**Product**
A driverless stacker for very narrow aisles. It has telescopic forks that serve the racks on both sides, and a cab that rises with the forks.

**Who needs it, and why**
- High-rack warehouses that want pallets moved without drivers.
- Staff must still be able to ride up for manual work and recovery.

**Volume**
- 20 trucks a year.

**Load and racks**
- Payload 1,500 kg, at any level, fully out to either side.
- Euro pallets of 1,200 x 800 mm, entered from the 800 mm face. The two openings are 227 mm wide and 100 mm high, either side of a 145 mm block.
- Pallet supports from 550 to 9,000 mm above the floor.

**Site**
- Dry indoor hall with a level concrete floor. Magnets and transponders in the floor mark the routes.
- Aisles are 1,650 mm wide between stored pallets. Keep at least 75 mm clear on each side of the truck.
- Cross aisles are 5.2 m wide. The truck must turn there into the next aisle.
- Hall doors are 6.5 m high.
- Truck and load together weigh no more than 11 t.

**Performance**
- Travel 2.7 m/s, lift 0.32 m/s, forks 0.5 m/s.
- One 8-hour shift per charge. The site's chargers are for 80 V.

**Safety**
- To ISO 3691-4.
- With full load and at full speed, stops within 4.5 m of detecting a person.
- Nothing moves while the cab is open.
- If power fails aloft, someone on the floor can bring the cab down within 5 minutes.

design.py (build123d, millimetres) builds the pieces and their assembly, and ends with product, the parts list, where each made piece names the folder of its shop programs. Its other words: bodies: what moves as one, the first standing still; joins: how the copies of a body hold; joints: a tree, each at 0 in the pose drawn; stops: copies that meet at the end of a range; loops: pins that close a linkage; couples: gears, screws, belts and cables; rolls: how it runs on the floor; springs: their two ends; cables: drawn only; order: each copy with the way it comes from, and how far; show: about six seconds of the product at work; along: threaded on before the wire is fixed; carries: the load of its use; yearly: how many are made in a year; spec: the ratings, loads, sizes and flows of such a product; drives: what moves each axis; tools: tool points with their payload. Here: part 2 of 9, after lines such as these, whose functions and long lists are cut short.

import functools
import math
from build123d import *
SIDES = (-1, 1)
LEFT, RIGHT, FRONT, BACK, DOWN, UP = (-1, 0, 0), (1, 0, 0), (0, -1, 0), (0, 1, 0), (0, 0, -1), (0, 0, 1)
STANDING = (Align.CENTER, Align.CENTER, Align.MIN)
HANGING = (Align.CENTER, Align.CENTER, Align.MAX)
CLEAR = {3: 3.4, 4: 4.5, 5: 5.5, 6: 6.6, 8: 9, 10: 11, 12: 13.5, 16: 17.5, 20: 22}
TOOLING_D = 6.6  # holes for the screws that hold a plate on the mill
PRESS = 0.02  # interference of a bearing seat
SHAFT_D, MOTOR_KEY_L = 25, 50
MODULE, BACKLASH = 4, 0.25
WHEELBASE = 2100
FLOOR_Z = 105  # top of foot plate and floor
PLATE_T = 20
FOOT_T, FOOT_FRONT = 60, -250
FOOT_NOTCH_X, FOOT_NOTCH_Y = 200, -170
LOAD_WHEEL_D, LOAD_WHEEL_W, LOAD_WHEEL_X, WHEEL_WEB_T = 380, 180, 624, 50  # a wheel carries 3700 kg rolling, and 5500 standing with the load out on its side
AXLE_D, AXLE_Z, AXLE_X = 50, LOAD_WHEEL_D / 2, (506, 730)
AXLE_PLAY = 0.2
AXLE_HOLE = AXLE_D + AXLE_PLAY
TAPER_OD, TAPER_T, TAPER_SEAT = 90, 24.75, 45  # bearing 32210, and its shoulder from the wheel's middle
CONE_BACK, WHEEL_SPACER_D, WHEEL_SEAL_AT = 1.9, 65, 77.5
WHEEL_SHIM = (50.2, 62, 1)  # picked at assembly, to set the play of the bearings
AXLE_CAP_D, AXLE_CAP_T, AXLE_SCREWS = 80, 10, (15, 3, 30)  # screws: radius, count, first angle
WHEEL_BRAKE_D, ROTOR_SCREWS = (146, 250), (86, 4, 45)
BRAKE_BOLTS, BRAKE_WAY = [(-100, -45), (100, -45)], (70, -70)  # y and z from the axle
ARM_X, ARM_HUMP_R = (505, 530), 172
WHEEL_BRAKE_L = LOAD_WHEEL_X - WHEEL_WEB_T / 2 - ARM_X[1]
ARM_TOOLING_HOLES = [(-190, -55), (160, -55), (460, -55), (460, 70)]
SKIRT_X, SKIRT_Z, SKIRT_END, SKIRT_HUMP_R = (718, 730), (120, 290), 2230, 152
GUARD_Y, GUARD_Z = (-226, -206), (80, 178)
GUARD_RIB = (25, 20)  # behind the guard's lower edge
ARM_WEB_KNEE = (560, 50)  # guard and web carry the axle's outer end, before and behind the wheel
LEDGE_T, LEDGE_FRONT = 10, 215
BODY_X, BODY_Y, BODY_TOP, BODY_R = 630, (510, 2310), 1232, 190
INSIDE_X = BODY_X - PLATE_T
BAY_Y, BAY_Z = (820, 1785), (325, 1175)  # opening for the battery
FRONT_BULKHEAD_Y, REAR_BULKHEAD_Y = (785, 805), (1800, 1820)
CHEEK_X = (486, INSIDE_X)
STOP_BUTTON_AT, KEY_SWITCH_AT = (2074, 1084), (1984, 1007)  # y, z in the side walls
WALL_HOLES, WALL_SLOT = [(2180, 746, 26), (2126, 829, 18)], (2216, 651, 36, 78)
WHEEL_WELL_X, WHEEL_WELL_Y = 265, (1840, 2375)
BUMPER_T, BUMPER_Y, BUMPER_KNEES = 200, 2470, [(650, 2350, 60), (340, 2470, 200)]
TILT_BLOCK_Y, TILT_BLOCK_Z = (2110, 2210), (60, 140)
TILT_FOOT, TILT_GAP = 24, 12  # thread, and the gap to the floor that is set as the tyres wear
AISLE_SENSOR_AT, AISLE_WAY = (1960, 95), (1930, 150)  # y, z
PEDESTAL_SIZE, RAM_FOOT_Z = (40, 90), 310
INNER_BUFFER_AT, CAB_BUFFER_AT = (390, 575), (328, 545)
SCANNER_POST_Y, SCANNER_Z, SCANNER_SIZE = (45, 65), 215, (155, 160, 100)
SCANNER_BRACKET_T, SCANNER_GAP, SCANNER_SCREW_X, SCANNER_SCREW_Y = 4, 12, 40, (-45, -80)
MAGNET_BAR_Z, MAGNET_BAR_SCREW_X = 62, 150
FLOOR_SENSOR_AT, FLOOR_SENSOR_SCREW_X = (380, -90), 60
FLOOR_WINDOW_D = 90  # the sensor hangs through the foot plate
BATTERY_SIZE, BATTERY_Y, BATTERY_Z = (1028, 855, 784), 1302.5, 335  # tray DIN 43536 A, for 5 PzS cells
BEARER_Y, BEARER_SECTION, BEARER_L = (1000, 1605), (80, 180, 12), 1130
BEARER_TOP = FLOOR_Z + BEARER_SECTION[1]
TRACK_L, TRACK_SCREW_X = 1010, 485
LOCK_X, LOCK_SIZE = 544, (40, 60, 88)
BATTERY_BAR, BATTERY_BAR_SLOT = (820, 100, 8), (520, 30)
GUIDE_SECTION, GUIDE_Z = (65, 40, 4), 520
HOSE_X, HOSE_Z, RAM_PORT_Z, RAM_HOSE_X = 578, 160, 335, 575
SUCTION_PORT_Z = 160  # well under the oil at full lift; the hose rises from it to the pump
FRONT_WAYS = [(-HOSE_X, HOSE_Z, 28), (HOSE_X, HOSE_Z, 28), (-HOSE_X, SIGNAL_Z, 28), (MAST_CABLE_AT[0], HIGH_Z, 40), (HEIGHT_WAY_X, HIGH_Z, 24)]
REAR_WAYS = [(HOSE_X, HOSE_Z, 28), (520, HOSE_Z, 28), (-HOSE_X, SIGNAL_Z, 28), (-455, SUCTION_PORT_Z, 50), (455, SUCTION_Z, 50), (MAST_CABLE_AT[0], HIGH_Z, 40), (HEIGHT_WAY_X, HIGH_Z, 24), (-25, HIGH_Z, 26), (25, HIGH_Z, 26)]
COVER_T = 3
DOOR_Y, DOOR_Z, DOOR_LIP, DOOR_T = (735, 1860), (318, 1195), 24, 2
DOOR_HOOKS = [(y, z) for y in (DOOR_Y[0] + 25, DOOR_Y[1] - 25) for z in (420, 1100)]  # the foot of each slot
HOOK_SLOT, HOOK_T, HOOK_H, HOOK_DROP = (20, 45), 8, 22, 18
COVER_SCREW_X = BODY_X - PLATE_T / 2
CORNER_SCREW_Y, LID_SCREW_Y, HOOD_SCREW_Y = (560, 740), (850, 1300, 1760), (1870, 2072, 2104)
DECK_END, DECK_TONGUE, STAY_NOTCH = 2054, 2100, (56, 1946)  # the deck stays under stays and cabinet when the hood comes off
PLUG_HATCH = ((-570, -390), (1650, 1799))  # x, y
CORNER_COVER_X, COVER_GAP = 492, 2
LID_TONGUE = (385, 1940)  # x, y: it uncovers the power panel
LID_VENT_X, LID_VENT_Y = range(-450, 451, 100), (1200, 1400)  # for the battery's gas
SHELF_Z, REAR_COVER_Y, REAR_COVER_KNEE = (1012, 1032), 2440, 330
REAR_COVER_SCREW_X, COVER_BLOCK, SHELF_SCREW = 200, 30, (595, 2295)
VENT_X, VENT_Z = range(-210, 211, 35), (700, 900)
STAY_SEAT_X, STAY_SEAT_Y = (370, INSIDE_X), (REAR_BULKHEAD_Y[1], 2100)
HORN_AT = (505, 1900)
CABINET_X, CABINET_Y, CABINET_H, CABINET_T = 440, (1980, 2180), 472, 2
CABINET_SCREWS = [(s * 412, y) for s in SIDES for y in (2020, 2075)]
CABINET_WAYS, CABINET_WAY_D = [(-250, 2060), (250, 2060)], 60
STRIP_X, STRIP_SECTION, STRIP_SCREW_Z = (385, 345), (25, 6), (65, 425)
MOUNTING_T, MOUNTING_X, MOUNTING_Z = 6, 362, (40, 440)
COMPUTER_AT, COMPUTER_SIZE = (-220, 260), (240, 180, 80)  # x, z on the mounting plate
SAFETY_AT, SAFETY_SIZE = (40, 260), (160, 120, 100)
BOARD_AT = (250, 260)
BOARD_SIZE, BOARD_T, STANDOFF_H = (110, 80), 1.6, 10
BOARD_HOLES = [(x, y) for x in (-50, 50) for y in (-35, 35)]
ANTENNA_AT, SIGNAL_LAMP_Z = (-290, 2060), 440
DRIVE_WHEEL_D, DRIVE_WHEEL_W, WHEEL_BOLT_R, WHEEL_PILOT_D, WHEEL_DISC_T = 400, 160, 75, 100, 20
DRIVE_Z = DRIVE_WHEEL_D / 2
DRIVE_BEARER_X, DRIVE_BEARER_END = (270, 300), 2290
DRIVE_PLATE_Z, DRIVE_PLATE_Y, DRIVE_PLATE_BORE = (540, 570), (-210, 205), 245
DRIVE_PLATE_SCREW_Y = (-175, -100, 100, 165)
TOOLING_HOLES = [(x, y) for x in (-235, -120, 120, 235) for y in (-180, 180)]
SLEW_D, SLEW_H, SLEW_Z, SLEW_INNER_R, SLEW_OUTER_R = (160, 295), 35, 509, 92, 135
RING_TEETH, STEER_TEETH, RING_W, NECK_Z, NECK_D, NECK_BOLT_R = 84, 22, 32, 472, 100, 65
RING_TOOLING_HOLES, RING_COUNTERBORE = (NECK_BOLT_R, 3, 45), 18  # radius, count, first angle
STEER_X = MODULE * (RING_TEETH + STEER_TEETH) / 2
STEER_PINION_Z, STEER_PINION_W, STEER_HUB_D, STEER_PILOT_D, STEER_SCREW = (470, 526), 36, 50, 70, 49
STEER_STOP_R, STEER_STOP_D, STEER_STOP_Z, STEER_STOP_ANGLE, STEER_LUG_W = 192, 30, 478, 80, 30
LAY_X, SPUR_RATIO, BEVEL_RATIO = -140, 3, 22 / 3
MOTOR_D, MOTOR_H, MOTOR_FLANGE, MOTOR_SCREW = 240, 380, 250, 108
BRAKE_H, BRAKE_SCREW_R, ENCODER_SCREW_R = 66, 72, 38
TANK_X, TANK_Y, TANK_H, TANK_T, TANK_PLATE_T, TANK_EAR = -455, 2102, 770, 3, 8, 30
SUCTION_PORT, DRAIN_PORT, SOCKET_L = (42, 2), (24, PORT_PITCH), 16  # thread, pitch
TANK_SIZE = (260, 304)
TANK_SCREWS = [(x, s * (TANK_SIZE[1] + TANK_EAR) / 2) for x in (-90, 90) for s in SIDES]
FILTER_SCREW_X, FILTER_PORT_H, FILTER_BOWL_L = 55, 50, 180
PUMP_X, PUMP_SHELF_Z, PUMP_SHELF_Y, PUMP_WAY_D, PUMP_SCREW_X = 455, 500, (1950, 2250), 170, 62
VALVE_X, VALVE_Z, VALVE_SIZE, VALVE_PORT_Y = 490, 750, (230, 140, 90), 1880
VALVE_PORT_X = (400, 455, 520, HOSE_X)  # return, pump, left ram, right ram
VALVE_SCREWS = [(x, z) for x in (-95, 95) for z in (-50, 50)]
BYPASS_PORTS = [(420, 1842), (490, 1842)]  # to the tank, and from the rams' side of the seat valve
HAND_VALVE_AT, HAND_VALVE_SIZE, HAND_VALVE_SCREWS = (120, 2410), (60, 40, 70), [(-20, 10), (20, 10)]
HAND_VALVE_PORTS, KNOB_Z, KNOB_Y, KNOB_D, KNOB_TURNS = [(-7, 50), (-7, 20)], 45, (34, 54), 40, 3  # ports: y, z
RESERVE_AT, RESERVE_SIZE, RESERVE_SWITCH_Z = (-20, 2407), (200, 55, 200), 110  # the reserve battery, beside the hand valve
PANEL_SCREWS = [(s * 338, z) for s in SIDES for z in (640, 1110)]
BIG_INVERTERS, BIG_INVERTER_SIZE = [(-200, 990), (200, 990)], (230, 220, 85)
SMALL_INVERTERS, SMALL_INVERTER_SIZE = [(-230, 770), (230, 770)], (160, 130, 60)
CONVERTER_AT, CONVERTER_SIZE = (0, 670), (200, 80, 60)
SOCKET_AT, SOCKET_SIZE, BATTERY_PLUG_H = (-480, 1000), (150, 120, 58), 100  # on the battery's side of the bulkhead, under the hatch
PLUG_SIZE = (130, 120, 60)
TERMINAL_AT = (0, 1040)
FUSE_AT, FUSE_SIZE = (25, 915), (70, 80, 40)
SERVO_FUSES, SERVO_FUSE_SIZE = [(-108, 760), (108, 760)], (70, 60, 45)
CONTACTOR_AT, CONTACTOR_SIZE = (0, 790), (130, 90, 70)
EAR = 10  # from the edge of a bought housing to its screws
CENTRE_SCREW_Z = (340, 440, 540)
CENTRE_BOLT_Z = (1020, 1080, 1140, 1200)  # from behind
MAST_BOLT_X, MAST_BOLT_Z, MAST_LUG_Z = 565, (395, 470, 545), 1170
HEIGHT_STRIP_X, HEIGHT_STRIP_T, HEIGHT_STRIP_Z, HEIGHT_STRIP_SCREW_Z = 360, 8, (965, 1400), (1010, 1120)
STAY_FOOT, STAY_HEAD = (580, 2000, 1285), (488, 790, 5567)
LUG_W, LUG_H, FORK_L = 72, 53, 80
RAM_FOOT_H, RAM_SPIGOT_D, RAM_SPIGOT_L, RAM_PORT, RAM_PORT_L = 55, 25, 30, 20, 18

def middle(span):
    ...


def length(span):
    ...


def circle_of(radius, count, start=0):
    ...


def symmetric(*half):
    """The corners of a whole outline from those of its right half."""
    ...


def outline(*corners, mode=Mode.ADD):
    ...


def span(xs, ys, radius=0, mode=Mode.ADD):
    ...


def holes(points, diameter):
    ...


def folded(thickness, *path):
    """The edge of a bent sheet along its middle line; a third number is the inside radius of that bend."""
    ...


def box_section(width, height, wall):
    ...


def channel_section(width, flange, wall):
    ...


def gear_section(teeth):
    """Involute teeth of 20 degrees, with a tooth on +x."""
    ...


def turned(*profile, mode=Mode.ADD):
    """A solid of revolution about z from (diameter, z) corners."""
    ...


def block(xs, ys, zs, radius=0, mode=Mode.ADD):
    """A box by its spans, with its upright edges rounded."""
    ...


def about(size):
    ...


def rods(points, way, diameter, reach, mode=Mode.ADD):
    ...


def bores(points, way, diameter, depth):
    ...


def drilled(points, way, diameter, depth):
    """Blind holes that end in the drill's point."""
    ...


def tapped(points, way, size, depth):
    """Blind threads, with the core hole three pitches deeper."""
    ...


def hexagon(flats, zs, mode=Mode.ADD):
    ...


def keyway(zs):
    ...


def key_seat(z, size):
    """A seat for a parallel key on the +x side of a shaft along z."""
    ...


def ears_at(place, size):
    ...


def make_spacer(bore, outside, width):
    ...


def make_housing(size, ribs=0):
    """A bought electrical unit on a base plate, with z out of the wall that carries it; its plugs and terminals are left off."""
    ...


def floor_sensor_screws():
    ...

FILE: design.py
def make_foot_plate():
    with BuildPart() as plate:
        with BuildSketch():
            outline(*symmetric((FOOT_NOTCH_X, FOOT_NOTCH_Y), (FOOT_NOTCH_X, FOOT_FRONT, 8), (ARM_X[1], FOOT_FRONT, 12), (ARM_X[1], BODY_Y[0]), (BODY_X, BODY_Y[0]), (BODY_X, FRONT_BULKHEAD_Y[0])))
            holes([(s * FLOOR_SENSOR_AT[0], FLOOR_SENSOR_AT[1]) for s in SIDES], FLOOR_WINDOW_D)
        extrude(amount=-FOOT_T)
        tapped([(s * x, y, 0) for s in SIDES for x, y in (INNER_BUFFER_AT, CAB_BUFFER_AT)], DOWN, 10, 20)
        tapped([(x, y, 0) for x, y in floor_sensor_screws()], DOWN, 8, 16)
        tapped([(s * MAGNET_BAR_SCREW_X, FOOT_NOTCH_Y, MAGNET_BAR_Z - FLOOR_Z) for s in SIDES], BACK, 8, 16)
    return plate.part


def make_floor_plate():
    with BuildPart() as plate:
        with BuildSketch():
            outline(*symmetric((BODY_X, FRONT_BULKHEAD_Y[0]), (BODY_X, BODY_Y[1]), (WHEEL_WELL_X, BODY_Y[1]), (WHEEL_WELL_X, WHEEL_WELL_Y[0], 120)))
            holes([(TANK_X + x, TANK_Y + y) for x, y in TANK_SCREWS], 8)
            holes([(TANK_X, TANK_Y)], 70)  # for the drain plug and its spanner
        extrude(amount=-PLATE_T)
        for s in SIDES:
            tapped([(s * BODY_X, AISLE_SENSOR_AT[0], AISLE_SENSOR_AT[1] - FLOOR_Z)], (-s, 0, 0), 8, 16)
    return plate.part


def make_wheel_arm():
    with BuildPart() as arm:
        with BuildSketch(Plane.YZ) as side:
            outline((GUARD_Y[0], FLOOR_Z - AXLE_Z), (BODY_Y[0], FLOOR_Z - AXLE_Z), (BODY_Y[0], SKIRT_Z[1] - AXLE_Z), (0, SKIRT_Z[1] - AXLE_Z), (0, GUARD_Z[1] - AXLE_Z), (GUARD_Y[0], GUARD_Z[1] - AXLE_Z))
            Circle(ARM_HUMP_R)
            span(about(400), (-200, FLOOR_Z - AXLE_Z), mode=Mode.SUBTRACT)
            fillet(side.vertices().sort_by_distance((ARM_HUMP_R, 100, 0))[0], 80)
            holes([(0, 0)], AXLE_HOLE)
            holes(ARM_TOOLING_HOLES, TOOLING_D)
            holes(BRAKE_BOLTS + [BRAKE_WAY], CLEAR[12])
        extrude(amount=length(ARM_X) / 2, both=True)
    return arm.part


def make_skirt():
    low, top, nose = SKIRT_Z[0] - AXLE_Z, SKIRT_Z[1] - AXLE_Z, GUARD_Z[0] - AXLE_Z
    with BuildPart() as skirt:
        with BuildSketch(Plane.YZ) as side:
            outline((GUARD_Y[0], nose), (60, nose), (420, low), (SKIRT_END, low), (SKIRT_END, top), (0, top), (-110, 80), (-195, GUARD_Z[1] - AXLE_Z), (GUARD_Y[0], GUARD_Z[1] - AXLE_Z))
            Circle(SKIRT_HUMP_R)
            outline((-200, -200), (420, -200), (420, low), (60, nose), (-200, nose), mode=Mode.SUBTRACT)
            fillet(side.vertices().sort_by_distance((110, top, 0))[0], 80)
            holes([(0, 0)], WHEEL_SPACER_D + AXLE_PLAY)
        extrude(amount=length(SKIRT_X) / 2, both=True)
    return skirt.part


def make_wheel_guard():
    with BuildPart() as guard:
        with BuildSketch(Plane.XZ):
            Rectangle(SKIRT_X[0] - ARM_X[1], length(GUARD_Z))
        extrude(amount=length(GUARD_Y) / 2, both=True)
    return guard.part


def make_guard_rib():
    with BuildPart() as rib:
        with BuildSketch(Plane.YZ):
            span((0, GUARD_RIB[0]), (0, GUARD_RIB[1]))
        extrude(amount=(SKIRT_X[0] - ARM_X[1]) / 2, both=True)
    return rib.part


def make_arm_web():
    top = SKIRT_Z[1] - LEDGE_T
    with BuildPart() as web:
        with BuildSketch(Plane.XZ):
            outline((ARM_X[1], ARM_WEB_KNEE[1]), (*ARM_WEB_KNEE, 30), (SKIRT_X[0], FLOOR_Z), (SKIRT_X[0], top), (ARM_X[1], top))
        extrude(amount=PLATE_T / 2, both=True)
    return web.part


def make_ledge():
    with BuildPart() as ledge:
        with BuildSketch():
            outline((ARM_X[1], LEDGE_FRONT), (SKIRT_X[0], LEDGE_FRONT), (SKIRT_X[0], SKIRT_END), (BODY_X, SKIRT_END), (BODY_X, BODY_Y[0]), (ARM_X[1], BODY_Y[0]))
        extrude(amount=LEDGE_T / 2, both=True)
    return ledge.part


def make_side_wall():
    with BuildPart() as wall:
        with BuildSketch(Plane.YZ):
            outline((BODY_Y[0], FLOOR_Z), (BODY_Y[1], FLOOR_Z), (BODY_Y[1], BODY_TOP, BODY_R), (BODY_Y[0], BODY_TOP))
            span(BAY_Y, BAY_Z, 30, Mode.SUBTRACT)
            with Locations(*[(y, z + HOOK_SLOT[1] / 2) for y, z in DOOR_HOOKS]):
                RectangleRounded(*HOOK_SLOT, (HOOK_SLOT[0] - HOOK_T) / 2 - 1, mode=Mode.SUBTRACT)
            holes([STOP_BUTTON_AT, KEY_SWITCH_AT], 20)
            holes([AISLE_WAY], 22)
            for y, z, d in WALL_HOLES:
                holes([(y, z)], d)
            with Locations(WALL_SLOT[:2]):
                SlotOverall(WALL_SLOT[3], WALL_SLOT[2], rotation=90, mode=Mode.SUBTRACT)
        extrude(amount=PLATE_T / 2, both=True)
        tapped([(0, y, BODY_TOP) for y in CORNER_SCREW_Y + LID_SCREW_Y + HOOD_SCREW_Y], DOWN, 8, 16)
    return wall.part


def make_cheek():
    with BuildPart() as cheek:
        with BuildSketch(Plane.XZ):
            span(CHEEK_X, (FLOOR_Z, BODY_TOP))
            holes([(MAST_BOLT_X, z) for z in (*MAST_BOLT_Z, MAST_LUG_Z)], 20)
            holes([(RAM_HOSE_X, RAM_PORT_Z)], 28)
        extrude(amount=PLATE_T / 2, both=True)
    return cheek.part


def make_front_bulkhead():
    with BuildPart() as wall:
        with BuildSketch(Plane.XZ):
            span(about(2 * INSIDE_X), (FLOOR_Z, BODY_TOP))
            holes([(0, z) for z in CENTRE_SCREW_Z], 16)
            holes([(0, z) for z in CENTRE_BOLT_Z], CLEAR[16])
            holes([(HEIGHT_STRIP_X, z) for z in HEIGHT_STRIP_SCREW_Z], 8)
            for x, z, d in FRONT_WAYS:
                holes([(x, z)], d)
        extrude(amount=PLATE_T / 2, both=True)
    return wall.part


def make_rear_bulkhead():
    with BuildPart() as wall:
        with BuildSketch(Plane.XZ):
            span(about(2 * INSIDE_X), (FLOOR_Z, BODY_TOP))
            holes(PANEL_SCREWS + [(VALVE_X + x, VALVE_Z + z) for x, z in VALVE_SCREWS], 8)
            holes(ears_at(SOCKET_AT, SOCKET_SIZE), 6)
            for x, z, d in REAR_WAYS:
                holes([(x, z)], d)
        extrude(amount=PLATE_T / 2, both=True)
    return wall.part


def make_rear_bumper():
    with BuildPart() as bumper:
        with BuildSketch():
            outline(*symmetric((130, WHEEL_WELL_Y[1], 100), (WHEEL_WELL_X, BODY_Y[1]), (BODY_X, BODY_Y[1]), (BODY_X, SKIRT_END), (SKIRT_X[1], SKIRT_END), *BUMPER_KNEES))
            holes([(s * BODY_X, BODY_Y[1]) for s in SIDES], 10)  # relief for the corner of the side wall
        extrude(amount=BUMPER_T)
        tapped([(s * SCANNER_SCREW_X, BUMPER_Y, SCANNER_Z - FLOOR_Z + PLATE_T) for s in SIDES], FRONT, 8, 16)
        bores([(-100, BUMPER_Y, SCANNER_Z - FLOOR_Z + PLATE_T)], FRONT, 12, 100)
        tapped([(HAND_VALVE_AT[0] + x, HAND_VALVE_AT[1] + y, BUMPER_T) for x, y in HAND_VALVE_SCREWS], DOWN, 6, 14)
        tapped([(x, y, BUMPER_T) for x, y in ears_at(RESERVE_AT, RESERVE_SIZE)], DOWN, 6, 14)
    return bumper.part


def make_tilt_block():
    """Its foot meets the floor at one degree of lean."""
    with BuildPart() as bar:
        with BuildSketch(Plane.YZ):
            Rectangle(length(TILT_BLOCK_Y), length(TILT_BLOCK_Z))
        extrude(amount=(SKIRT_X[0] - BODY_X) / 2, both=True)
        tapped([(0, 0, -length(TILT_BLOCK_Z) / 2)], UP, TILT_FOOT, 55)
    return bar.part


def make_ram_pedestal():
    high = RAM_FOOT_Z - FLOOR_Z
    with BuildPart() as bar:
        with BuildSketch():
            Rectangle(*PEDESTAL_SIZE)
        extrude(amount=-high)
        drilled([(0, 0, 0)], DOWN, RAM_SPIGOT_D, RAM_SPIGOT_L + 3)
        bores([(0, -PEDESTAL_SIZE[1] / 2, -RAM_SPIGOT_L / 2)], BACK, 10, PEDESTAL_SIZE[1] / 2)
    return bar.part


def make_scanner_post():
    with BuildPart() as post:
        with BuildSketch(Plane.XZ):
            outline(*symmetric((70, FLOOR_Z - SCANNER_Z), (70, 40, 10)))
            holes([(s * SCANNER_SCREW_X, 0) for s in SIDES], 8)
        extrude(amount=PLATE_T / 2, both=True)
    return post.part


def make_battery_bearer():
    top = BEARER_SECTION[1]
    with BuildPart() as tube:
        with BuildSketch(Plane.YZ):
            with Locations((0, top / 2)):
                box_section(*BEARER_SECTION)
        extrude(amount=BEARER_L / 2, both=True)
        bores([(s * TRACK_SCREW_X, 0, top) for s in SIDES], DOWN, 8, BEARER_SECTION[2])
        bores([(s * LOCK_X, 0, top) for s in SIDES], DOWN, 12, BEARER_SECTION[2])
    return tube.part


def make_battery_guide():
    with BuildPart() as tube:
        with BuildSketch(Plane.YZ):
            box_section(*GUIDE_SECTION)
        extrude(amount=BEARER_L / 2, both=True)
    return tube.part


def make_battery_lock():
    with BuildPart() as bar:
        with BuildSketch():
            Rectangle(*LOCK_SIZE[:2])
            holes([(0, 0)], CLEAR[12])
        extrude(amount=LOCK_SIZE[2])
    return bar.part


def make_battery_bar():
    size, high, thick = BATTERY_BAR
    with BuildPart() as bar:
        with BuildSketch(Plane.YZ):
            RectangleRounded(size, high, 10)
            SlotOverall(*BATTERY_BAR_SLOT, mode=Mode.SUBTRACT)
        extrude(amount=thick / 2, both=True)
    return bar.part


def make_drive_bearer():
    with BuildPart() as plate:
        with BuildSketch(Plane.YZ):
            span((REAR_BULKHEAD_Y[1] - WHEELBASE, DRIVE_BEARER_END - WHEELBASE), (FLOOR_Z, DRIVE_PLATE_Z[0]))
        extrude(amount=length(DRIVE_BEARER_X) / 2, both=True)
        tapped([(0, y, DRIVE_PLATE_Z[0]) for y in DRIVE_PLATE_SCREW_Y], DOWN, 12, 24)
    return plate.part


def make_pump_shelf():
    with BuildPart() as plate:
        with BuildSketch():
            span((DRIVE_BEARER_X[1] - PUMP_X, INSIDE_X - PUMP_X), (PUMP_SHELF_Y[0] - WHEELBASE, PUMP_SHELF_Y[1] - WHEELBASE))
            holes([(0, 0)], PUMP_WAY_D)
            holes([(a * MOTOR_SCREW, b * MOTOR_SCREW) for a in SIDES for b in SIDES], 12)
        extrude(amount=-PLATE_T)
    return plate.part


def make_stay_seat():
    with BuildPart() as plate:
        with BuildSketch():
            outline((STAY_SEAT_X[0], STAY_SEAT_Y[0]), (STAY_SEAT_X[1], STAY_SEAT_Y[0]), (STAY_SEAT_X[1], STAY_SEAT_Y[1]), (STAY_SEAT_X[0], STAY_SEAT_Y[1], 15))
            holes([p for p in CABINET_SCREWS if p[0] > 0], 8)
            holes([HORN_AT], 20)
        extrude(amount=PLATE_T / 2, both=True)
    return plate.part


def make_stay_lug():
    with BuildPart() as lug:
        with BuildSketch(Plane.YZ):
            span(about(LUG_W), (-LUG_H, 0))
            Circle(LUG_W / 2)
            holes([(0, 0)], 20.25)
        extrude(amount=PLATE_T / 2, both=True)
    return lug.part


def make_rear_shelf():
    inside = REAR_COVER_Y - COVER_T / 2
    with BuildPart() as plate:
        with BuildSketch():
            outline(*symmetric((540, BODY_Y[1] - 2), (575, BODY_Y[1] - 35), (INSIDE_X - 1, BODY_Y[1] - 35), (INSIDE_X - 1, BODY_Y[1] + 8), (REAR_COVER_KNEE - 4, inside, 150)))
            holes([(s * SHELF_SCREW[0], SHELF_SCREW[1]) for s in SIDES], CLEAR[6])
        extrude(amount=length(SHELF_Z))
        tapped([(s * REAR_COVER_SCREW_X, inside, length(SHELF_Z) / 2) for s in SIDES], FRONT, 6, 16)
    return plate.part


def make_cover_block():
    with BuildPart() as bar:
        with BuildSketch(Plane.XZ):
            Rectangle(COVER_BLOCK, COVER_BLOCK)
            holes([(0, 0)], 6)
        extrude(amount=20)
    return bar.part


# Load wheels

def make_load_wheel():
    """The iron centre."""
    half, web, rim, seat = LOAD_WHEEL_W / 2, WHEEL_WEB_T / 2, LOAD_WHEEL_D - 70, TAPER_OD - 2 * PRESS
    with BuildPart() as wheel:
        side = [(TAPER_OD - 10, TAPER_SEAT), (seat, TAPER_SEAT), (seat, half), (130, half), (140, web), (rim - 50, web), (rim - 40, half), (rim, half)]
        turned(*side, *[(d, -z) for d, z in reversed(side)])
        bores([(x, y, -web) for x, y in circle_of(*ROTOR_SCREWS)], UP, CLEAR[10], WHEEL_WEB_T)
    return wheel.part


def make_tyre(diameter, width):
    with BuildPart() as tyre:
        turned((diameter - 70, -width / 2), (diameter, -width / 2, 6), (diameter, width / 2, 6), (diameter - 70, width / 2))
    return tyre.part


def make_wheel_axle():
    """Its cap draws the shoulder against cones, sleeve, shim and spacer, and these against the arm."""
    shank, shoulder = AXLE_D - 0.02, LOAD_WHEEL_X + TAPER_SEAT + TAPER_T - AXLE_X[0]
    with BuildPart() as axle:
        turned((0, 0), (shank - 2, 0), (shank, 1), (shank, shoulder), (WHEEL_SPACER_D - 2, shoulder), (WHEEL_SPACER_D, shoulder + 3), (WHEEL_SPACER_D, length(AXLE_X) - 1), (WHEEL_SPACER_D - 2, length(AXLE_X)), (0, length(AXLE_X)))
        tapped([(x, y, 0) for x, y in circle_of(*AXLE_SCREWS)], UP, 10, 24)
    return axle.part


def make_wheel_spacer():
    return make_spacer(AXLE_HOLE, WHEEL_SPACER_D, LOAD_WHEEL_X - TAPER_SEAT - TAPER_T - ARM_X[1])


def make_wheel_sleeve():
    return make_spacer(AXLE_HOLE, WHEEL_SHIM[1], 2 * (TAPER_SEAT + CONE_BACK) - WHEEL_SHIM[2])


def make_axle_cap():
    with BuildPart() as cap:
        with BuildSketch():
            Circle(AXLE_CAP_D / 2)
            holes(circle_of(*AXLE_SCREWS), CLEAR[10])
        extrude(amount=-AXLE_CAP_T)
    return cap.part


def make_wheel_brake():
    """Springs, coil and standing discs, centred on the spacer; z from the arm into the wheel."""
    bore, outside = WHEEL_BRAKE_D
    with BuildPart() as brake:
        turned((WHEEL_SPACER_D + 0.2, 0), (outside, 0), (outside, 62), (216, 62), (216, 56), (236, 56), (236, 40), (bore, 40), (bore, 2), (WHEEL_SPACER_D + 0.2, 2))
        bores([(z, y, 0) for y, z in BRAKE_BOLTS], UP, 12, 24)
    return brake.part


def make_wheel_brake_rotor():
    with BuildPart() as rotor:
        turned((WHEEL_BRAKE_D[0], 40.3), (232, 40.3), (232, 55.7), (200, 55.7), (200, WHEEL_BRAKE_L), (WHEEL_BRAKE_D[0], WHEEL_BRAKE_L))
        bores([(x, y, WHEEL_BRAKE_L) for x, y in circle_of(*ROTOR_SCREWS)], DOWN, 10, 24)
    return rotor.part


# Covers

def make_battery_door():
    """It hangs on four hooks, and is lifted off by the lip at its foot."""
    with BuildPart() as door:
        with BuildSketch(Plane.XZ):
            folded(DOOR_T, (DOOR_T / 2, DOOR_Z[1]), (DOOR_T / 2, DOOR_Z[0], 2), (DOOR_LIP, DOOR_Z[0]))
        extrude(amount=length(DOOR_Y) / 2, both=True)
    return door.part


def make_door_hook():
    inside = -PLATE_T - 1.5
    with BuildPart() as hook:
        with BuildSketch(Plane.XZ):
            outline((0, 0), (0, HOOK_H), (inside - 12, HOOK_H, 8), (inside - 12, -HOOK_DROP, 3), (inside - 4, -HOOK_DROP), (inside, -6), (inside, 0))
        extrude(amount=HOOK_T / 2, both=True)
    return hook.part


def make_battery_lid():
    """It slides out to the side, under the stays; the battery's plug is pulled through its hatch."""
    back = middle(REAR_BULKHEAD_Y) - COVER_GAP / 2
    with BuildPart() as lid:
        with BuildSketch():
            outline(*symmetric((BODY_X, FRONT_BULKHEAD_Y[0] + COVER_GAP, 3), (BODY_X, back, 3), (LID_TONGUE[0], back, 5), (*LID_TONGUE, 10)))
            holes([(s * COVER_SCREW_X, y) for s in SIDES for y in LID_SCREW_Y], CLEAR[8])
            span(*PLUG_HATCH, 15, Mode.SUBTRACT)
            with Locations(*[(x, middle(LID_VENT_Y)) for x in LID_VENT_X]):
                SlotOverall(length(LID_VENT_Y), 8, rotation=90, mode=Mode.SUBTRACT)
        extrude(amount=COVER_T)
    return lid.part


def make_corner_cover():
    with BuildPart() as cover:
        with BuildSketch():
            span((CORNER_COVER_X, BODY_X), (BODY_Y[0], FRONT_BULKHEAD_Y[0]), 3)
            holes([(COVER_SCREW_X, y) for y in CORNER_SCREW_Y], CLEAR[8])
        extrude(amount=COVER_T / 2, both=True)
    return cover.part


def make_deck():
    inside, front = LID_TONGUE[0] + COVER_GAP, middle(REAR_BULKHEAD_Y) + COVER_GAP / 2
    notch = [STAY_FOOT[0] + x for x in about(STAY_NOTCH[0])]
    with BuildPart() as deck:
        with BuildSketch():
            outline(*symmetric((inside, LID_TONGUE[1] + COVER_GAP, 10), (inside, front, 3), (BODY_X, front, 3), (BODY_X, DECK_END, 3), (notch[1], DECK_END, 3), (notch[1], STAY_NOTCH[1], 10), (notch[0], STAY_NOTCH[1], 10),
                               (notch[0], DECK_END, 3), (CABINET_X, DECK_END, 3), (CABINET_X, DECK_TONGUE, 10)))
            holes([(s * COVER_SCREW_X, HOOD_SCREW_Y[0]) for s in SIDES] + CABINET_SCREWS, CLEAR[8])
            holes(CABINET_WAYS, CABINET_WAY_D)
            holes([(-HORN_AT[0], HORN_AT[1])], CLEAR[20])
        extrude(amount=COVER_T)
    return deck.part


def make_hood():
    """With hood, rear cover and rear shelf off, the motors come out backward."""
    half = COVER_T / 2
    with BuildPart() as hood:
        with BuildSketch(Plane.YZ):
            folded(COVER_T, (DECK_END + COVER_GAP, half), (BODY_Y[1] + half, half, BODY_R), (BODY_Y[1] + half, SHELF_Z[1] + 1 - BODY_TOP))
        extrude(amount=BODY_X, both=True)
        with BuildSketch():
            with Locations(*[(s * COVER_SCREW_X, y) for s in SIDES for y in HOOD_SCREW_Y[1:]]):
                Circle(CLEAR[8] / 2)
            span(about(2 * (CABINET_X + COVER_GAP)), (CABINET_Y[0], DECK_TONGUE + COVER_GAP), 10)
        extrude(amount=COVER_T, mode=Mode.SUBTRACT)
    return hood.part


def make_rear_cover():
    bottom = FLOOR_Z - PLATE_T + BUMPER_T
    with BuildPart() as cover:
        with BuildSketch(Plane.XY.offset(bottom + 1)):
            folded(COVER_T, *symmetric((BODY_X - 1, BODY_Y[1] + 3 - REAR_COVER_Y), (REAR_COVER_KNEE, 0, 150)))
        extrude(amount=SHELF_Z[1] - bottom - 1)
        with BuildSketch(Plane.XZ):
            with Locations(*[(s * REAR_COVER_SCREW_X, z) for s in SIDES for z in (bottom + COVER_BLOCK / 2, middle(SHELF_Z))]):
                Circle(CLEAR[6] / 2)
            with Locations(*[(x, middle(VENT_Z)) for x in VENT_X]):
                SlotOverall(length(VENT_Z), 8, rotation=90)
            with Locations((HAND_VALVE_AT[0], bottom + KNOB_Z), (RESERVE_AT[0], bottom + RESERVE_SWITCH_Z)):
                Circle(KNOB_D / 2 + 3)
        extrude(amount=COVER_T, both=True, mode=Mode.SUBTRACT)
    return cover.part


# Cabinet

def make_cabinet_shell():
    """Floor, back and top."""
    half, depth = CABINET_T / 2, length(CABINET_Y)
    with BuildPart() as shell:
        with BuildSketch(Plane.YZ):
            folded(CABINET_T, (CABINET_T, half), (depth - half, half, 2), (depth - half, CABINET_H - half, 2), (CABINET_T, CABINET_H - half))
        extrude(amount=CABINET_X, both=True)
        bores([(x, y - CABINET_Y[0], 0) for x, y in CABINET_SCREWS], UP, CLEAR[8], CABINET_T)
        bores([(x, y - CABINET_Y[0], 0) for x, y in CABINET_WAYS], UP, CABINET_WAY_D, CABINET_T)
        bores([(ANTENNA_AT[0], ANTENNA_AT[1] - CABINET_Y[0], CABINET_H)], DOWN, CLEAR[16], CABINET_T)
    return shell.part


def make_cabinet_side():
    depth = length(CABINET_Y)
    with BuildPart() as side:
        with BuildSketch(Plane.YZ):
            outline((CABINET_T, CABINET_T), (depth - CABINET_T, CABINET_T, 2), (depth - CABINET_T, CABINET_H - CABINET_T, 2), (CABINET_T, CABINET_H - CABINET_T))
        extrude(amount=CABINET_T / 2, both=True)
    return side.part


def make_cabinet_door():
    with BuildPart() as door:
        with BuildSketch(Plane.XZ):
            span(about(2 * CABINET_X), (1, CABINET_H), 4)
            holes([(s * STRIP_X[0], z) for s in SIDES for z in STRIP_SCREW_Z], CLEAR[6])
            holes([(0, SIGNAL_LAMP_Z)], CLEAR[16])
        extrude(amount=-CABINET_T)
    return door.part


def make_cabinet_strip():
    with BuildPart() as strip:
        with BuildSketch(Plane.XY.offset(CABINET_T)):
            Rectangle(*STRIP_SECTION)
        extrude(amount=CABINET_H - 2 * CABINET_T)
        bores([(0, -3, z) for z in STRIP_SCREW_Z], BACK, 6, 6)
    return strip.part

def make_mounting_plate():
    with BuildPart() as plate:
        with BuildSketch(Plane.XZ):
            span(about(2 * MOUNTING_X), MOUNTING_Z, 5)
            holes([(s * STRIP_X[1], z) for s in SIDES for z in STRIP_SCREW_Z], CLEAR[6])
            holes(ears_at(COMPUTER_AT, COMPUTER_SIZE) + ears_at(SAFETY_AT, SAFETY_SIZE), 6)
            holes([(BOARD_AT[0] + x, BOARD_AT[1] + y) for x, y in BOARD_HOLES], 3)
        extrude(amount=-MOUNTING_T)
    return plate.part


def make_io_board():
    with BuildPart() as board:
        with BuildSketch():
            Rectangle(*BOARD_SIZE)
            holes(BOARD_HOLES, 3.2)
        extrude(amount=BOARD_T)
    return board.part


def make_standoff():
    with BuildPart() as standoff:
        hexagon(5.5, (0, STANDOFF_H))
        Cylinder(1.5, 5, align=HANGING)
        bores([(0, 0, STANDOFF_H)], DOWN, 3, 7)
    return standoff.part


def make_antenna():
    with BuildPart() as antenna:
        turned((0, -18), (16, -18), (16, 0), (90, 0), (84, 24, 12), (0, 24))
    return antenna.part


def make_signal_lamp_foot():
    """An elbow on a stem through the door, along y."""
    with BuildPart() as foot:
        rods([(0, 0, 0)], BACK, 16, 18)
        rods([(0, 0, 0)], FRONT, 46, 62)
        rods([(0, -36, 0)], UP, 50, 50)
    return foot.part


def make_signal_lens():
    with BuildPart() as lens:
        Cylinder(25, 48, align=STANDING)
        chamfer(lens.edges().filter_by(GeomType.CIRCLE), 2)
    return lens.part


def make_horn():
    with BuildPart() as horn:
        turned((0, -20), (20, -20), (20, 0), (76, 0), (76, 62, 16), (0, 62))
    return horn.part


def make_stop_button_body():
    with BuildPart() as body:
        turned((0, -45), (16, -45), (16, -18), (20, -18), (20, 0), (60, 0), (60, 3), (30, 5), (30, 14), (0, 14))
    return body.part


def make_stop_button_head():
    """It is drawn fast to its body."""
    with BuildPart() as head:
        turned((0, 0), (20, 0), (40, 4), (40, 14, 6), (0, 16))
    return head.part


def make_key_switch():
    with BuildPart() as switch:
        turned((0, -45), (16, -45), (16, -18), (20, -18), (20, 0), (30, 0), (28, 8), (0, 8))
        block(about(2), about(9), (4, 8), mode=Mode.SUBTRACT)
    return switch.part


# Scanners and floor sensors

def make_scanner_bracket():
    half, x = SCANNER_BRACKET_T / 2, SCANNER_SIZE[0] / 2
    with BuildPart() as bracket:
        with BuildSketch():
            folded(SCANNER_BRACKET_T, *symmetric((x + half, -98), (x + half, -half, 4)))
        extrude(amount=30, both=True)
        bores([(s * SCANNER_SCREW_X, 0, 0) for s in SIDES], FRONT, CLEAR[8], SCANNER_BRACKET_T)
        bores([(-100, y, 0) for y in SCANNER_SCREW_Y], RIGHT, CLEAR[8], 200)
    return bracket.part


def make_scanner():
    """Hung head down, so that it scans just over the floor."""
    width, depth, high = SCANNER_SIZE
    back = -SCANNER_BRACKET_T - SCANNER_GAP
    with BuildPart() as scanner:
        with BuildSketch():
            outline(*symmetric((width / 2, back, 6), (width / 2, back - depth, 55)))
        extrude(amount=high / 2, both=True)
        chamfer(scanner.faces().sort_by(Axis.Z)[-1].edges(), 5)
        block(about(width), (back - 36, back), (-105, -high / 2), 6)
        for s in SIDES:
            bores([(s * width / 2, y, 0) for y in SCANNER_SCREW_Y], (-s, 0, 0), 8, 14)
    return scanner.part


def make_scanner_window():
    with BuildPart() as window:
        turned((0, -55), (104, -55), (104, -48), (96, -48), (118, 0), (0, 0))
    return window.part


def make_magnet_bar():
    with BuildPart() as bar:
        block(about(390), (-82, 0), (-28, 24), 5)
        bores([(s * MAGNET_BAR_SCREW_X, 0, 0) for s in SIDES], FRONT, CLEAR[8], 82)
        bores([(s * MAGNET_BAR_SCREW_X, -68, 0) for s in SIDES], FRONT, 15, 14)
    return bar.part


def make_floor_sensor():
    """Its coil hangs through the foot plate's window, 10 below the steel."""
    with BuildPart() as sensor:
        block(about(2 * (FLOOR_SENSOR_SCREW_X + EAR)), about(60), (0, 8), 8)
        block(about(90), about(60), (8, 45), 8)
        rods([(0, 0, 0)], DOWN, 50, FOOT_T + 10)
        bores([(s * FLOOR_SENSOR_SCREW_X, 0, 0) for s in SIDES], UP, CLEAR[8], 8)
    return sensor.part


def make_aisle_sensor():
    with BuildPart() as sensor:
        block((0, 92), about(130), about(44), 12)
        bores([(0, 0, 0)], RIGHT, CLEAR[8], 92)
        bores([(68, 0, 0)], RIGHT, 15, 24)
    return sensor.part


def make_buffer(diameter, high):
    with BuildPart() as buffer:
        turned((0, -16), (10, -16), (10, 0), (diameter, 0), (diameter - 6, high, 3), (0, high))
    return buffer.part


# Battery

def make_battery():
    """Forty cells in a steel tray, with links, filler caps and lifting holes."""
    width, depth, high = BATTERY_SIZE
    cells = [((i - 3.5) * 125, (j - 2) * 165) for j in range(5) for i in range(8)]
    with BuildPart() as battery:
        block(about(width), about(depth), (0, high), 8)
        block(about(width - 16), about(depth - 16), (high - 70, high), mode=Mode.SUBTRACT)
        bores([(-width / 2, s * 250, high - 32) for s in SIDES], RIGHT, 32, width)
        rods([(x, y, high - 70) for x, y in cells], UP, 36, 22)
        with Locations(*[(x + 62.5, y + (50 if k % 2 else -50), high - 70) for k, (x, y) in enumerate(cells) if k % 8 < 7]):
            Box(150, 22, 16, align=STANDING)
        rods([(s * 25, 250, high - 70) for s in SIDES], UP, 26, 30)
    return battery.part


def make_roller_track():
    high = BATTERY_Z - BEARER_TOP
    with BuildPart() as track:
        with BuildSketch(Plane.YZ):
            channel_section(60, 38, 4)
        extrude(amount=TRACK_L / 2, both=True)
        rods([(x, -27, high - 21) for x in range(-420, 421, 120)], BACK, 42, 54)
        bores([(s * TRACK_SCREW_X, 0, 0) for s in SIDES], UP, CLEAR[8], 4)
    return track.part


def make_battery_plug():
    """It stands in its socket, and is pulled up by its handle. Its pins are left off."""
    width, high, depth = SOCKET_SIZE
    top = high / 2 + BATTERY_PLUG_H
    with BuildPart() as plug:
        block(about(width - 4 * EAR), (high / 2, top), (8, depth), 6)
        with BuildSketch(Plane.XY.offset(depth - 22)):
            span(about(width - 2 * EAR), (top - 20, top + 62), 18)
            span(about(width - 5 * EAR), (top, top + 44), 10, Mode.SUBTRACT)
        extrude(amount=18)
    return plug.part


# Drive unit

def make_drive_plate():
    thick = length(DRIVE_PLATE_Z)
    with BuildPart() as plate:
        with BuildSketch():
            span(about(2 * DRIVE_BEARER_X[1]), DRIVE_PLATE_Y, 15)
            holes([(0, 0)], DRIVE_PLATE_BORE)
            holes([(STEER_X, 0)], STEER_PILOT_D)
            holes(circle_of(SLEW_OUTER_R, 12), 10)
            holes([(a * MOTOR_SCREW, b * MOTOR_SCREW) for a in SIDES for b in SIDES], 12)
            holes([(STEER_X + a * STEER_SCREW, b * STEER_SCREW) for a in SIDES for b in SIDES], 8)
            holes([(s * middle(DRIVE_BEARER_X), y) for s in SIDES for y in DRIVE_PLATE_SCREW_Y] + steering_stops(), CLEAR[12])
            holes(TOOLING_HOLES, TOOLING_D)
        extrude(amount=thick)
        bores([(0, 0, 0)], UP, SLEW_D[1] + 0.05, SLEW_Z + SLEW_H - DRIVE_PLATE_Z[0])
    return plate.part


def steering_stops():
    angle = math.radians(STEER_STOP_ANGLE)
    return [(STEER_STOP_R * math.cos(angle), s * STEER_STOP_R * math.sin(angle)) for s in SIDES]


def make_steering_stop():
    with BuildPart() as pin:
        Cylinder(STEER_STOP_D / 2, DRIVE_PLATE_Z[0] - STEER_STOP_Z, align=HANGING)
        chamfer(pin.edges().filter_by(GeomType.CIRCLE), 1)
        tapped([(0, 0, 0)], DOWN, 12, 24)
    return pin.part


def make_slewing_outer_ring():
    with BuildPart() as ring:
        turned((229, 0), (SLEW_D[1], 0), (SLEW_D[1], SLEW_H), (229, SLEW_H), (227.6, 26), (244, SLEW_H / 2), (227.6, 9))
        bores([(x, y, 0) for x, y in circle_of(SLEW_OUTER_R, 12)], UP, CLEAR[10], SLEW_H)
        bores([(x, y, 0) for x, y in circle_of(SLEW_OUTER_R, 12)], UP, 17.5, 11)
    return ring.part


def make_slewing_inner_ring():
    """With its crossed rollers."""
    with BuildPart() as ring:
        turned((SLEW_D[0], 0), (226, 0), (227.4, 9), (243.8, SLEW_H / 2), (227.4, 26), (226, SLEW_H), (SLEW_D[0], SLEW_H))
        bores([(x, y, 0) for x, y in circle_of(SLEW_INNER_R, 12)], UP, 10, SLEW_H)
    return ring.part


def make_ring_gear():
    seat = SLEW_Z - NECK_Z
    with BuildPart() as gear:
        with BuildSketch():
            gear_section(RING_TEETH)
        extrude(amount=RING_W)
        turned((0, RING_W), (210, RING_W), (210, seat), (SLEW_D[0] - 0.04, seat), (SLEW_D[0] - 0.04, seat + 4), (SLEW_D[0] - 2.04, seat + 5), (0, seat + 5))
        bores([(0, 0, 0)], UP, NECK_D, seat + 5)
        bores([(x, y, 0) for x, y in circle_of(SLEW_INNER_R, 12)], UP, CLEAR[10], seat)
        bores([(x, y, 0) for x, y in circle_of(SLEW_INNER_R, 12)], UP, RING_COUNTERBORE, 12)
        bores([(x, y, 0) for x, y in circle_of(*RING_TOOLING_HOLES)], UP, TOOLING_D, seat + 5)
        bores([(x, y, 0) for x, y in circle_of(NECK_BOLT_R, 6, 15)], UP, CLEAR[12], seat + 5)
    return gear.part


def make_steering_pinion():
    with BuildPart() as gear:
        with BuildSketch() as teeth:
            gear_section(STEER_TEETH)
            fillet(teeth.vertices().filter_by(lambda corner: corner.center().length < MODULE * (STEER_TEETH / 2 - 1.2)), 1.9)
        extrude(amount=STEER_PINION_W)
        rods([(0, 0, 0)], UP, STEER_HUB_D, length(STEER_PINION_Z))
        bores([(0, 0, 0)], UP, SHAFT_D, length(STEER_PINION_Z))
        keyway((0, length(STEER_PINION_Z)))
    return gear.part


def make_steering_motor():
    """Planetary stage, motor with its vent rings, and encoder cap."""
    with BuildPart() as motor:
        block(about(118), about(118), (0, 12), 10)
        bores([(0, 0, 0)], UP, 30, 12)
        turned((30, -12), (STEER_PILOT_D - 0.04, -12), (STEER_PILOT_D - 0.04, 12), (96, 12), (96, 110), (118, 114), (118, 150), (112, 150), (112, 290), (118, 290), (118, 325), (76, 330), (76, 370), (0, 370), (0, 50), (40, 50), (40, 20), (30, 20))
        bores([(a * STEER_SCREW, b * STEER_SCREW, 0) for a in SIDES for b in SIDES], UP, CLEAR[8], 12)
    return motor.part


def make_steering_shaft():
    low, shoulder = STEER_PINION_Z[0] + 1 - DRIVE_PLATE_Z[1], STEER_PINION_Z[1] - DRIVE_PLATE_Z[1]
    with BuildPart() as shaft:
        turned((0, low), (SHAFT_D - 1, low), (SHAFT_D - 0.02, low + 0.5), (SHAFT_D - 0.02, shoulder), (29.9, shoulder), (29.9, 20.1), (39.9, 20.1), (39.9, 49.9), (0, 49.9))
        key_seat(middle(STEER_PINION_Z) - DRIVE_PLATE_Z[1], MOTOR_KEY_L)
        bores([(0, 0, low)], UP, 10, 22)
    return shaft.part


def make_gearbox_housing():
    """Spur stage in its top, bevel stage beside the wheel; heights from the floor."""
    with BuildPart() as case:
        with BuildSketch(Plane.XY.offset(410)):
            with Locations((LAY_X / 2, 0)):
                SlotOverall(230 - LAY_X, 230)
        extrude(amount=NECK_Z - 3 - 410)
        rods([(0, 0, NECK_Z - 3)], UP, 210, 3)
        rods([(0, 0, NECK_Z)], UP, NECK_D - 0.05, 20)
        block((-215, -178), about(STEER_LUG_W), (NECK_Z - 3, 498))
        with BuildSketch(Plane.YZ.offset(-200)):
            with Locations((0, DRIVE_Z)):
                Circle(124)
            outline(*symmetric((110, DRIVE_Z), (80, 412)))
        extrude(amount=110)
        rods([(-90, 0, DRIVE_Z)], RIGHT, 170, 65)
        bores([(LAY_X, 0, 420)], UP, 214, 36)
        bores([(0, 0, 419.9)], UP, 74, 35.2)
        bores([(0, 0, 455)], UP, 45, 40)
        bores([(LAY_X, 0, DRIVE_Z)], UP, 40, 220)
        bores([(-170, 0, DRIVE_Z)], RIGHT, 228, 65.1)
        bores([(-190, 0, DRIVE_Z)], RIGHT, 70, 170)
        bores([(x, y, NECK_Z) for x, y in circle_of(NECK_BOLT_R, 6, 15)], DOWN, 12, 15)
    return case.part


def make_gearbox_input():
    with BuildPart() as pinion:
        turned((0, 420), (69.5, 420), (69.5, 455), (44.9, 455), (44.9, 520), (0, 520))
        hexagon(24.05, (478, 520), Mode.SUBTRACT)  # its spline
    return pinion.part


def make_gearbox_lay_shaft():
    with BuildPart() as shaft:
        turned((0, DRIVE_Z + 80), (23, DRIVE_Z + 80), (31, DRIVE_Z + 110), (31, DRIVE_Z + 116), (39.9, DRIVE_Z + 116), (39.9, 420.1), (209.5, 420.1), (209.5, 455.9), (0, 455.9))
    return shaft.part


def make_gearbox_output():
    """Crown wheel, shaft and wheel flange, with z along the axle."""
    with BuildPart() as shaft:
        turned((0, -189.9), (69.9, -189.9), (69.9, -120), (158, -120), (160, -127.5), (220, -123.5), (220, -105), (69.9, -105), (69.9, -23), (200, -23), (200, 0), (WHEEL_PILOT_D - 0.05, 0), (WHEEL_PILOT_D - 0.05, 15), (0, 15))
        bores([(x, y, 0) for x, y in circle_of(WHEEL_BOLT_R, 7)], DOWN, 16, 23)
    return shaft.part


def make_drive_wheel():
    half, rim = DRIVE_WHEEL_W / 2, DRIVE_WHEEL_D - 70
    with BuildPart() as wheel:
        turned((WHEEL_PILOT_D, 0), (rim - 40, 0), (rim - 30, -half), (rim, -half), (rim, half), (rim - 30, half), (rim - 40, WHEEL_DISC_T), (WHEEL_PILOT_D, WHEEL_DISC_T))
        bores([(x, y, 0) for x, y in circle_of(WHEEL_BOLT_R, 7)], UP, CLEAR[16], WHEEL_DISC_T)
    return wheel.part


def motor_body():
    """Flange, stator and slotted end shield of the two large motors."""
    block(about(MOTOR_FLANGE), about(MOTOR_FLANGE), (0, 15), 16)
    turned((0, 15), (MOTOR_D - 10, 15), (MOTOR_D - 10, 290), (MOTOR_D, 290), (MOTOR_D, MOTOR_H - 8), (MOTOR_D - 16, MOTOR_H), (0, MOTOR_H))
    with Locations(*[Rot(0, 0, a) * Pos(MOTOR_D / 2, 0, 335) for a in range(10, 360, 20) if not 230 < a < 310]):
        Box(24, 16, 56, mode=Mode.SUBTRACT)
    block(about(110), (-140, -100), (300, 360), 5)
    bores([(a * MOTOR_SCREW, b * MOTOR_SCREW, 0) for a in SIDES for b in SIDES], UP, CLEAR[12], 15)


def make_traction_motor():
    with BuildPart() as motor:
        motor_body()
        rods([(0, 0, -5)], UP, DRIVE_PLATE_BORE - 0.05, 5)
        bores([(0, 0, -5)], UP, 35, MOTOR_H + 5)
        bores([(0, 0, 60)], UP, 121, 220)
        bores([(x, y, MOTOR_H) for x, y in circle_of(BRAKE_SCREW_R, 3, 90)], DOWN, 8, 18)
    return motor.part


def make_traction_rotor():
    with BuildPart() as rotor:
        turned((0, -48), (34.9, -48), (34.9, 60.1), (120, 60.1), (120, 279.9), (34.9, 279.9), (34.9, MOTOR_H + 2), (0, MOTOR_H + 2))
        hexagon(24, (-90, -48))  # its spline
        hexagon(24, (MOTOR_H + 2, MOTOR_H + 22))
        rods([(0, 0, MOTOR_H + 22)], UP, 11.9, 70)
    return rotor.part


def make_brake_body():
    with BuildPart() as brake:
        turned((40, 0), (165, 0), (165, BRAKE_H - 4), (157, BRAKE_H), (40, BRAKE_H), (40, 20), (126, 20), (126, 6), (40, 6))
        bores([(x, y, 0) for x, y in circle_of(BRAKE_SCREW_R, 3, 90)], UP, CLEAR[8], BRAKE_H)
        bores([(s * ENCODER_SCREW_R, 0, BRAKE_H) for s in SIDES], DOWN, 5, 12)
    return brake.part


def make_brake_disc():
    with BuildPart() as disc:
        rods([(0, 0, 6.1)], UP, 124, 13.8)
        hexagon(24.05, (0, 20), Mode.SUBTRACT)
    return disc.part


def make_motor_encoder():
    with BuildPart() as encoder:
        block(about(2 * ENCODER_SCREW_R + 14), about(20), (0, 3), 6)
        turned((12, 0), (58, 0), (58, 42, 3), (0, 42), (0, 30), (12, 30))
        bores([(0, 0, 0)], UP, 12, 30)
        bores([(s * ENCODER_SCREW_R, 0, 0) for s in SIDES], UP, CLEAR[5], 3)
    return encoder.part


# Hydraulics

def make_pump_motor():
    with BuildPart() as motor:
        motor_body()
        bores([(0, 0, 0)], UP, 80, 8)
        bores([(s * PUMP_SCREW_X, 0, 0) for s in SIDES], UP, 10, 22)
    return motor.part


def make_pump():
    with BuildPart() as pump:
        block(about(150), about(70), (-16, 0), 30)
        rods([(0, 0, 0)], UP, 79.95, 7)
        block(about(96), about(110), (-135, -16), 22)
        rods([(0, 0, -135)], DOWN, 42, 15)
        rods([(0, -55, -80)], FRONT, 30, 15)
        bores([(s * PUMP_SCREW_X, 0, 0) for s in SIDES], DOWN, CLEAR[10], 16)
    return pump.part


def make_tank_wall(port=False):
    """Two of these make the four walls; the front one has the suction port."""
    x, y, half = TANK_SIZE[0] / 2, TANK_SIZE[1] / 2, TANK_T / 2
    with BuildPart() as wall:
        with BuildSketch():
            folded(TANK_T, (TANK_T - x, half - y), (x - half, half - y, 3), (x - half, y))
        extrude(amount=TANK_H)
        if port:
            bores([(0, -y, SUCTION_PORT_Z - FLOOR_Z - TANK_PLATE_T)], BACK, SUCTION_PORT[0] + 9, TANK_T)
    return wall.part


def make_tank_base():
    with BuildPart() as plate:
        with BuildSketch():
            RectangleRounded(TANK_SIZE[0] + 14, TANK_SIZE[1] + 2 * TANK_EAR, 8)
            holes(TANK_SCREWS, CLEAR[8])
            holes([(0, 0)], DRAIN_PORT[0] + 9)
        extrude(amount=TANK_PLATE_T)
    return plate.part


def make_tank_lid():
    with BuildPart() as plate:
        with BuildSketch():
            RectangleRounded(TANK_SIZE[0] + 14, TANK_SIZE[1] + 12, 8)
            holes([(0, 0)], 72)
            holes([(s * FILTER_SCREW_X, 0) for s in SIDES], 8)
        extrude(amount=TANK_PLATE_T)
    return plate.part


def make_tank_socket(size):
    spigot, outside = size + 8.6, size + 21
    with BuildPart() as socket:
        turned((size, -TANK_T), (spigot, -TANK_T), (spigot, 0), (outside, 0), (outside, SOCKET_L - 1), (outside - 2, SOCKET_L), (size, SOCKET_L))
    return socket.part


def make_tank_fitting(size, bore=0):
    """With a soft seal in its face."""
    with BuildPart() as fitting:
        rods([(0, 0, 0)], DOWN, size, 15)
        hexagon(size + 8, (0, 12))
        if bore:
            bores([(0, 0, -15)], UP, bore, 27)
    return fitting.part


def make_return_filter():
    with BuildPart() as head:
        block(about(2 * FILTER_SCREW_X + 24), about(90), (0, 10), 30)
        turned((0, -FILTER_BOWL_L), (70, -FILTER_BOWL_L, 10), (70, 10), (88, 10), (88, 85, 8), (40, 85), (40, 105), (0, 105))
        rods([(0, 0, FILTER_PORT_H)], FRONT, 32, 60)
        bores([(s * FILTER_SCREW_X, 0, 0) for s in SIDES], UP, CLEAR[8], 10)
    return head.part


def make_valve_block():
    """Against the bulkhead, with six ports below and the coils above."""
    width, high, depth = VALVE_SIZE
    port_y = VALVE_PORT_Y - REAR_BULKHEAD_Y[1]
    with BuildPart() as valve:
        block(about(width), (0, depth), about(high))
        rods([(x - VALVE_X, port_y, -high / 2) for x in VALVE_PORT_X], DOWN, 30, 18)
        rods([(x - VALVE_X, y - REAR_BULKHEAD_Y[1], -high / 2) for x, y in BYPASS_PORTS], DOWN, 20, 18)
        rods([(x, depth / 2, high / 2) for x in (-60, 0, 60)], UP, 44, 70)
        bores([(x, 0, z) for x, z in VALVE_SCREWS], BACK, CLEAR[8], depth)
    return valve.part


def make_hand_valve():
    """Opened from the floor behind the truck, it lowers the cab without power."""
    width, depth, high = HAND_VALVE_SIZE
    with BuildPart() as valve:
        block(about(width), about(depth), (0, high), 3)
        rods([(width / 2, y, z) for y, z in HAND_VALVE_PORTS], RIGHT, 20, 18)
        rods([(0, depth / 2, KNOB_Z)], BACK, 18, KNOB_Y[0] - depth / 2)
        bores([(x, y, 0) for x, y in HAND_VALVE_SCREWS], UP, CLEAR[6], high)
    return valve.part


def make_hand_valve_knob():
    with BuildPart() as knob:
        with BuildSketch():
            Circle(KNOB_D / 2)
            holes(circle_of(KNOB_D / 2 + 2, 8), 10)
        extrude(amount=length(KNOB_Y))
    return knob.part


def make_reserve_battery():
    """It draws the tines in when power fails. Its switch, reached through the rear cover, is drawn fast to it."""
    with BuildPart() as battery:
        add(make_housing(RESERVE_SIZE))
        rods([(0, RESERVE_SIZE[1] / 2, RESERVE_SWITCH_Z)], BACK, KNOB_D, 26)
    return battery.part


# Power panel

def panel_screws():
    units = [(at, BIG_INVERTER_SIZE) for at in BIG_INVERTERS] + [(at, SMALL_INVERTER_SIZE) for at in SMALL_INVERTERS] + [(at, SERVO_FUSE_SIZE) for at in SERVO_FUSES]
    units += [(CONVERTER_AT, CONVERTER_SIZE), (TERMINAL_AT, PLUG_SIZE), (FUSE_AT, FUSE_SIZE), (CONTACTOR_AT, CONTACTOR_SIZE)]
    return [point for at, size in units for point in ears_at(at, size)]
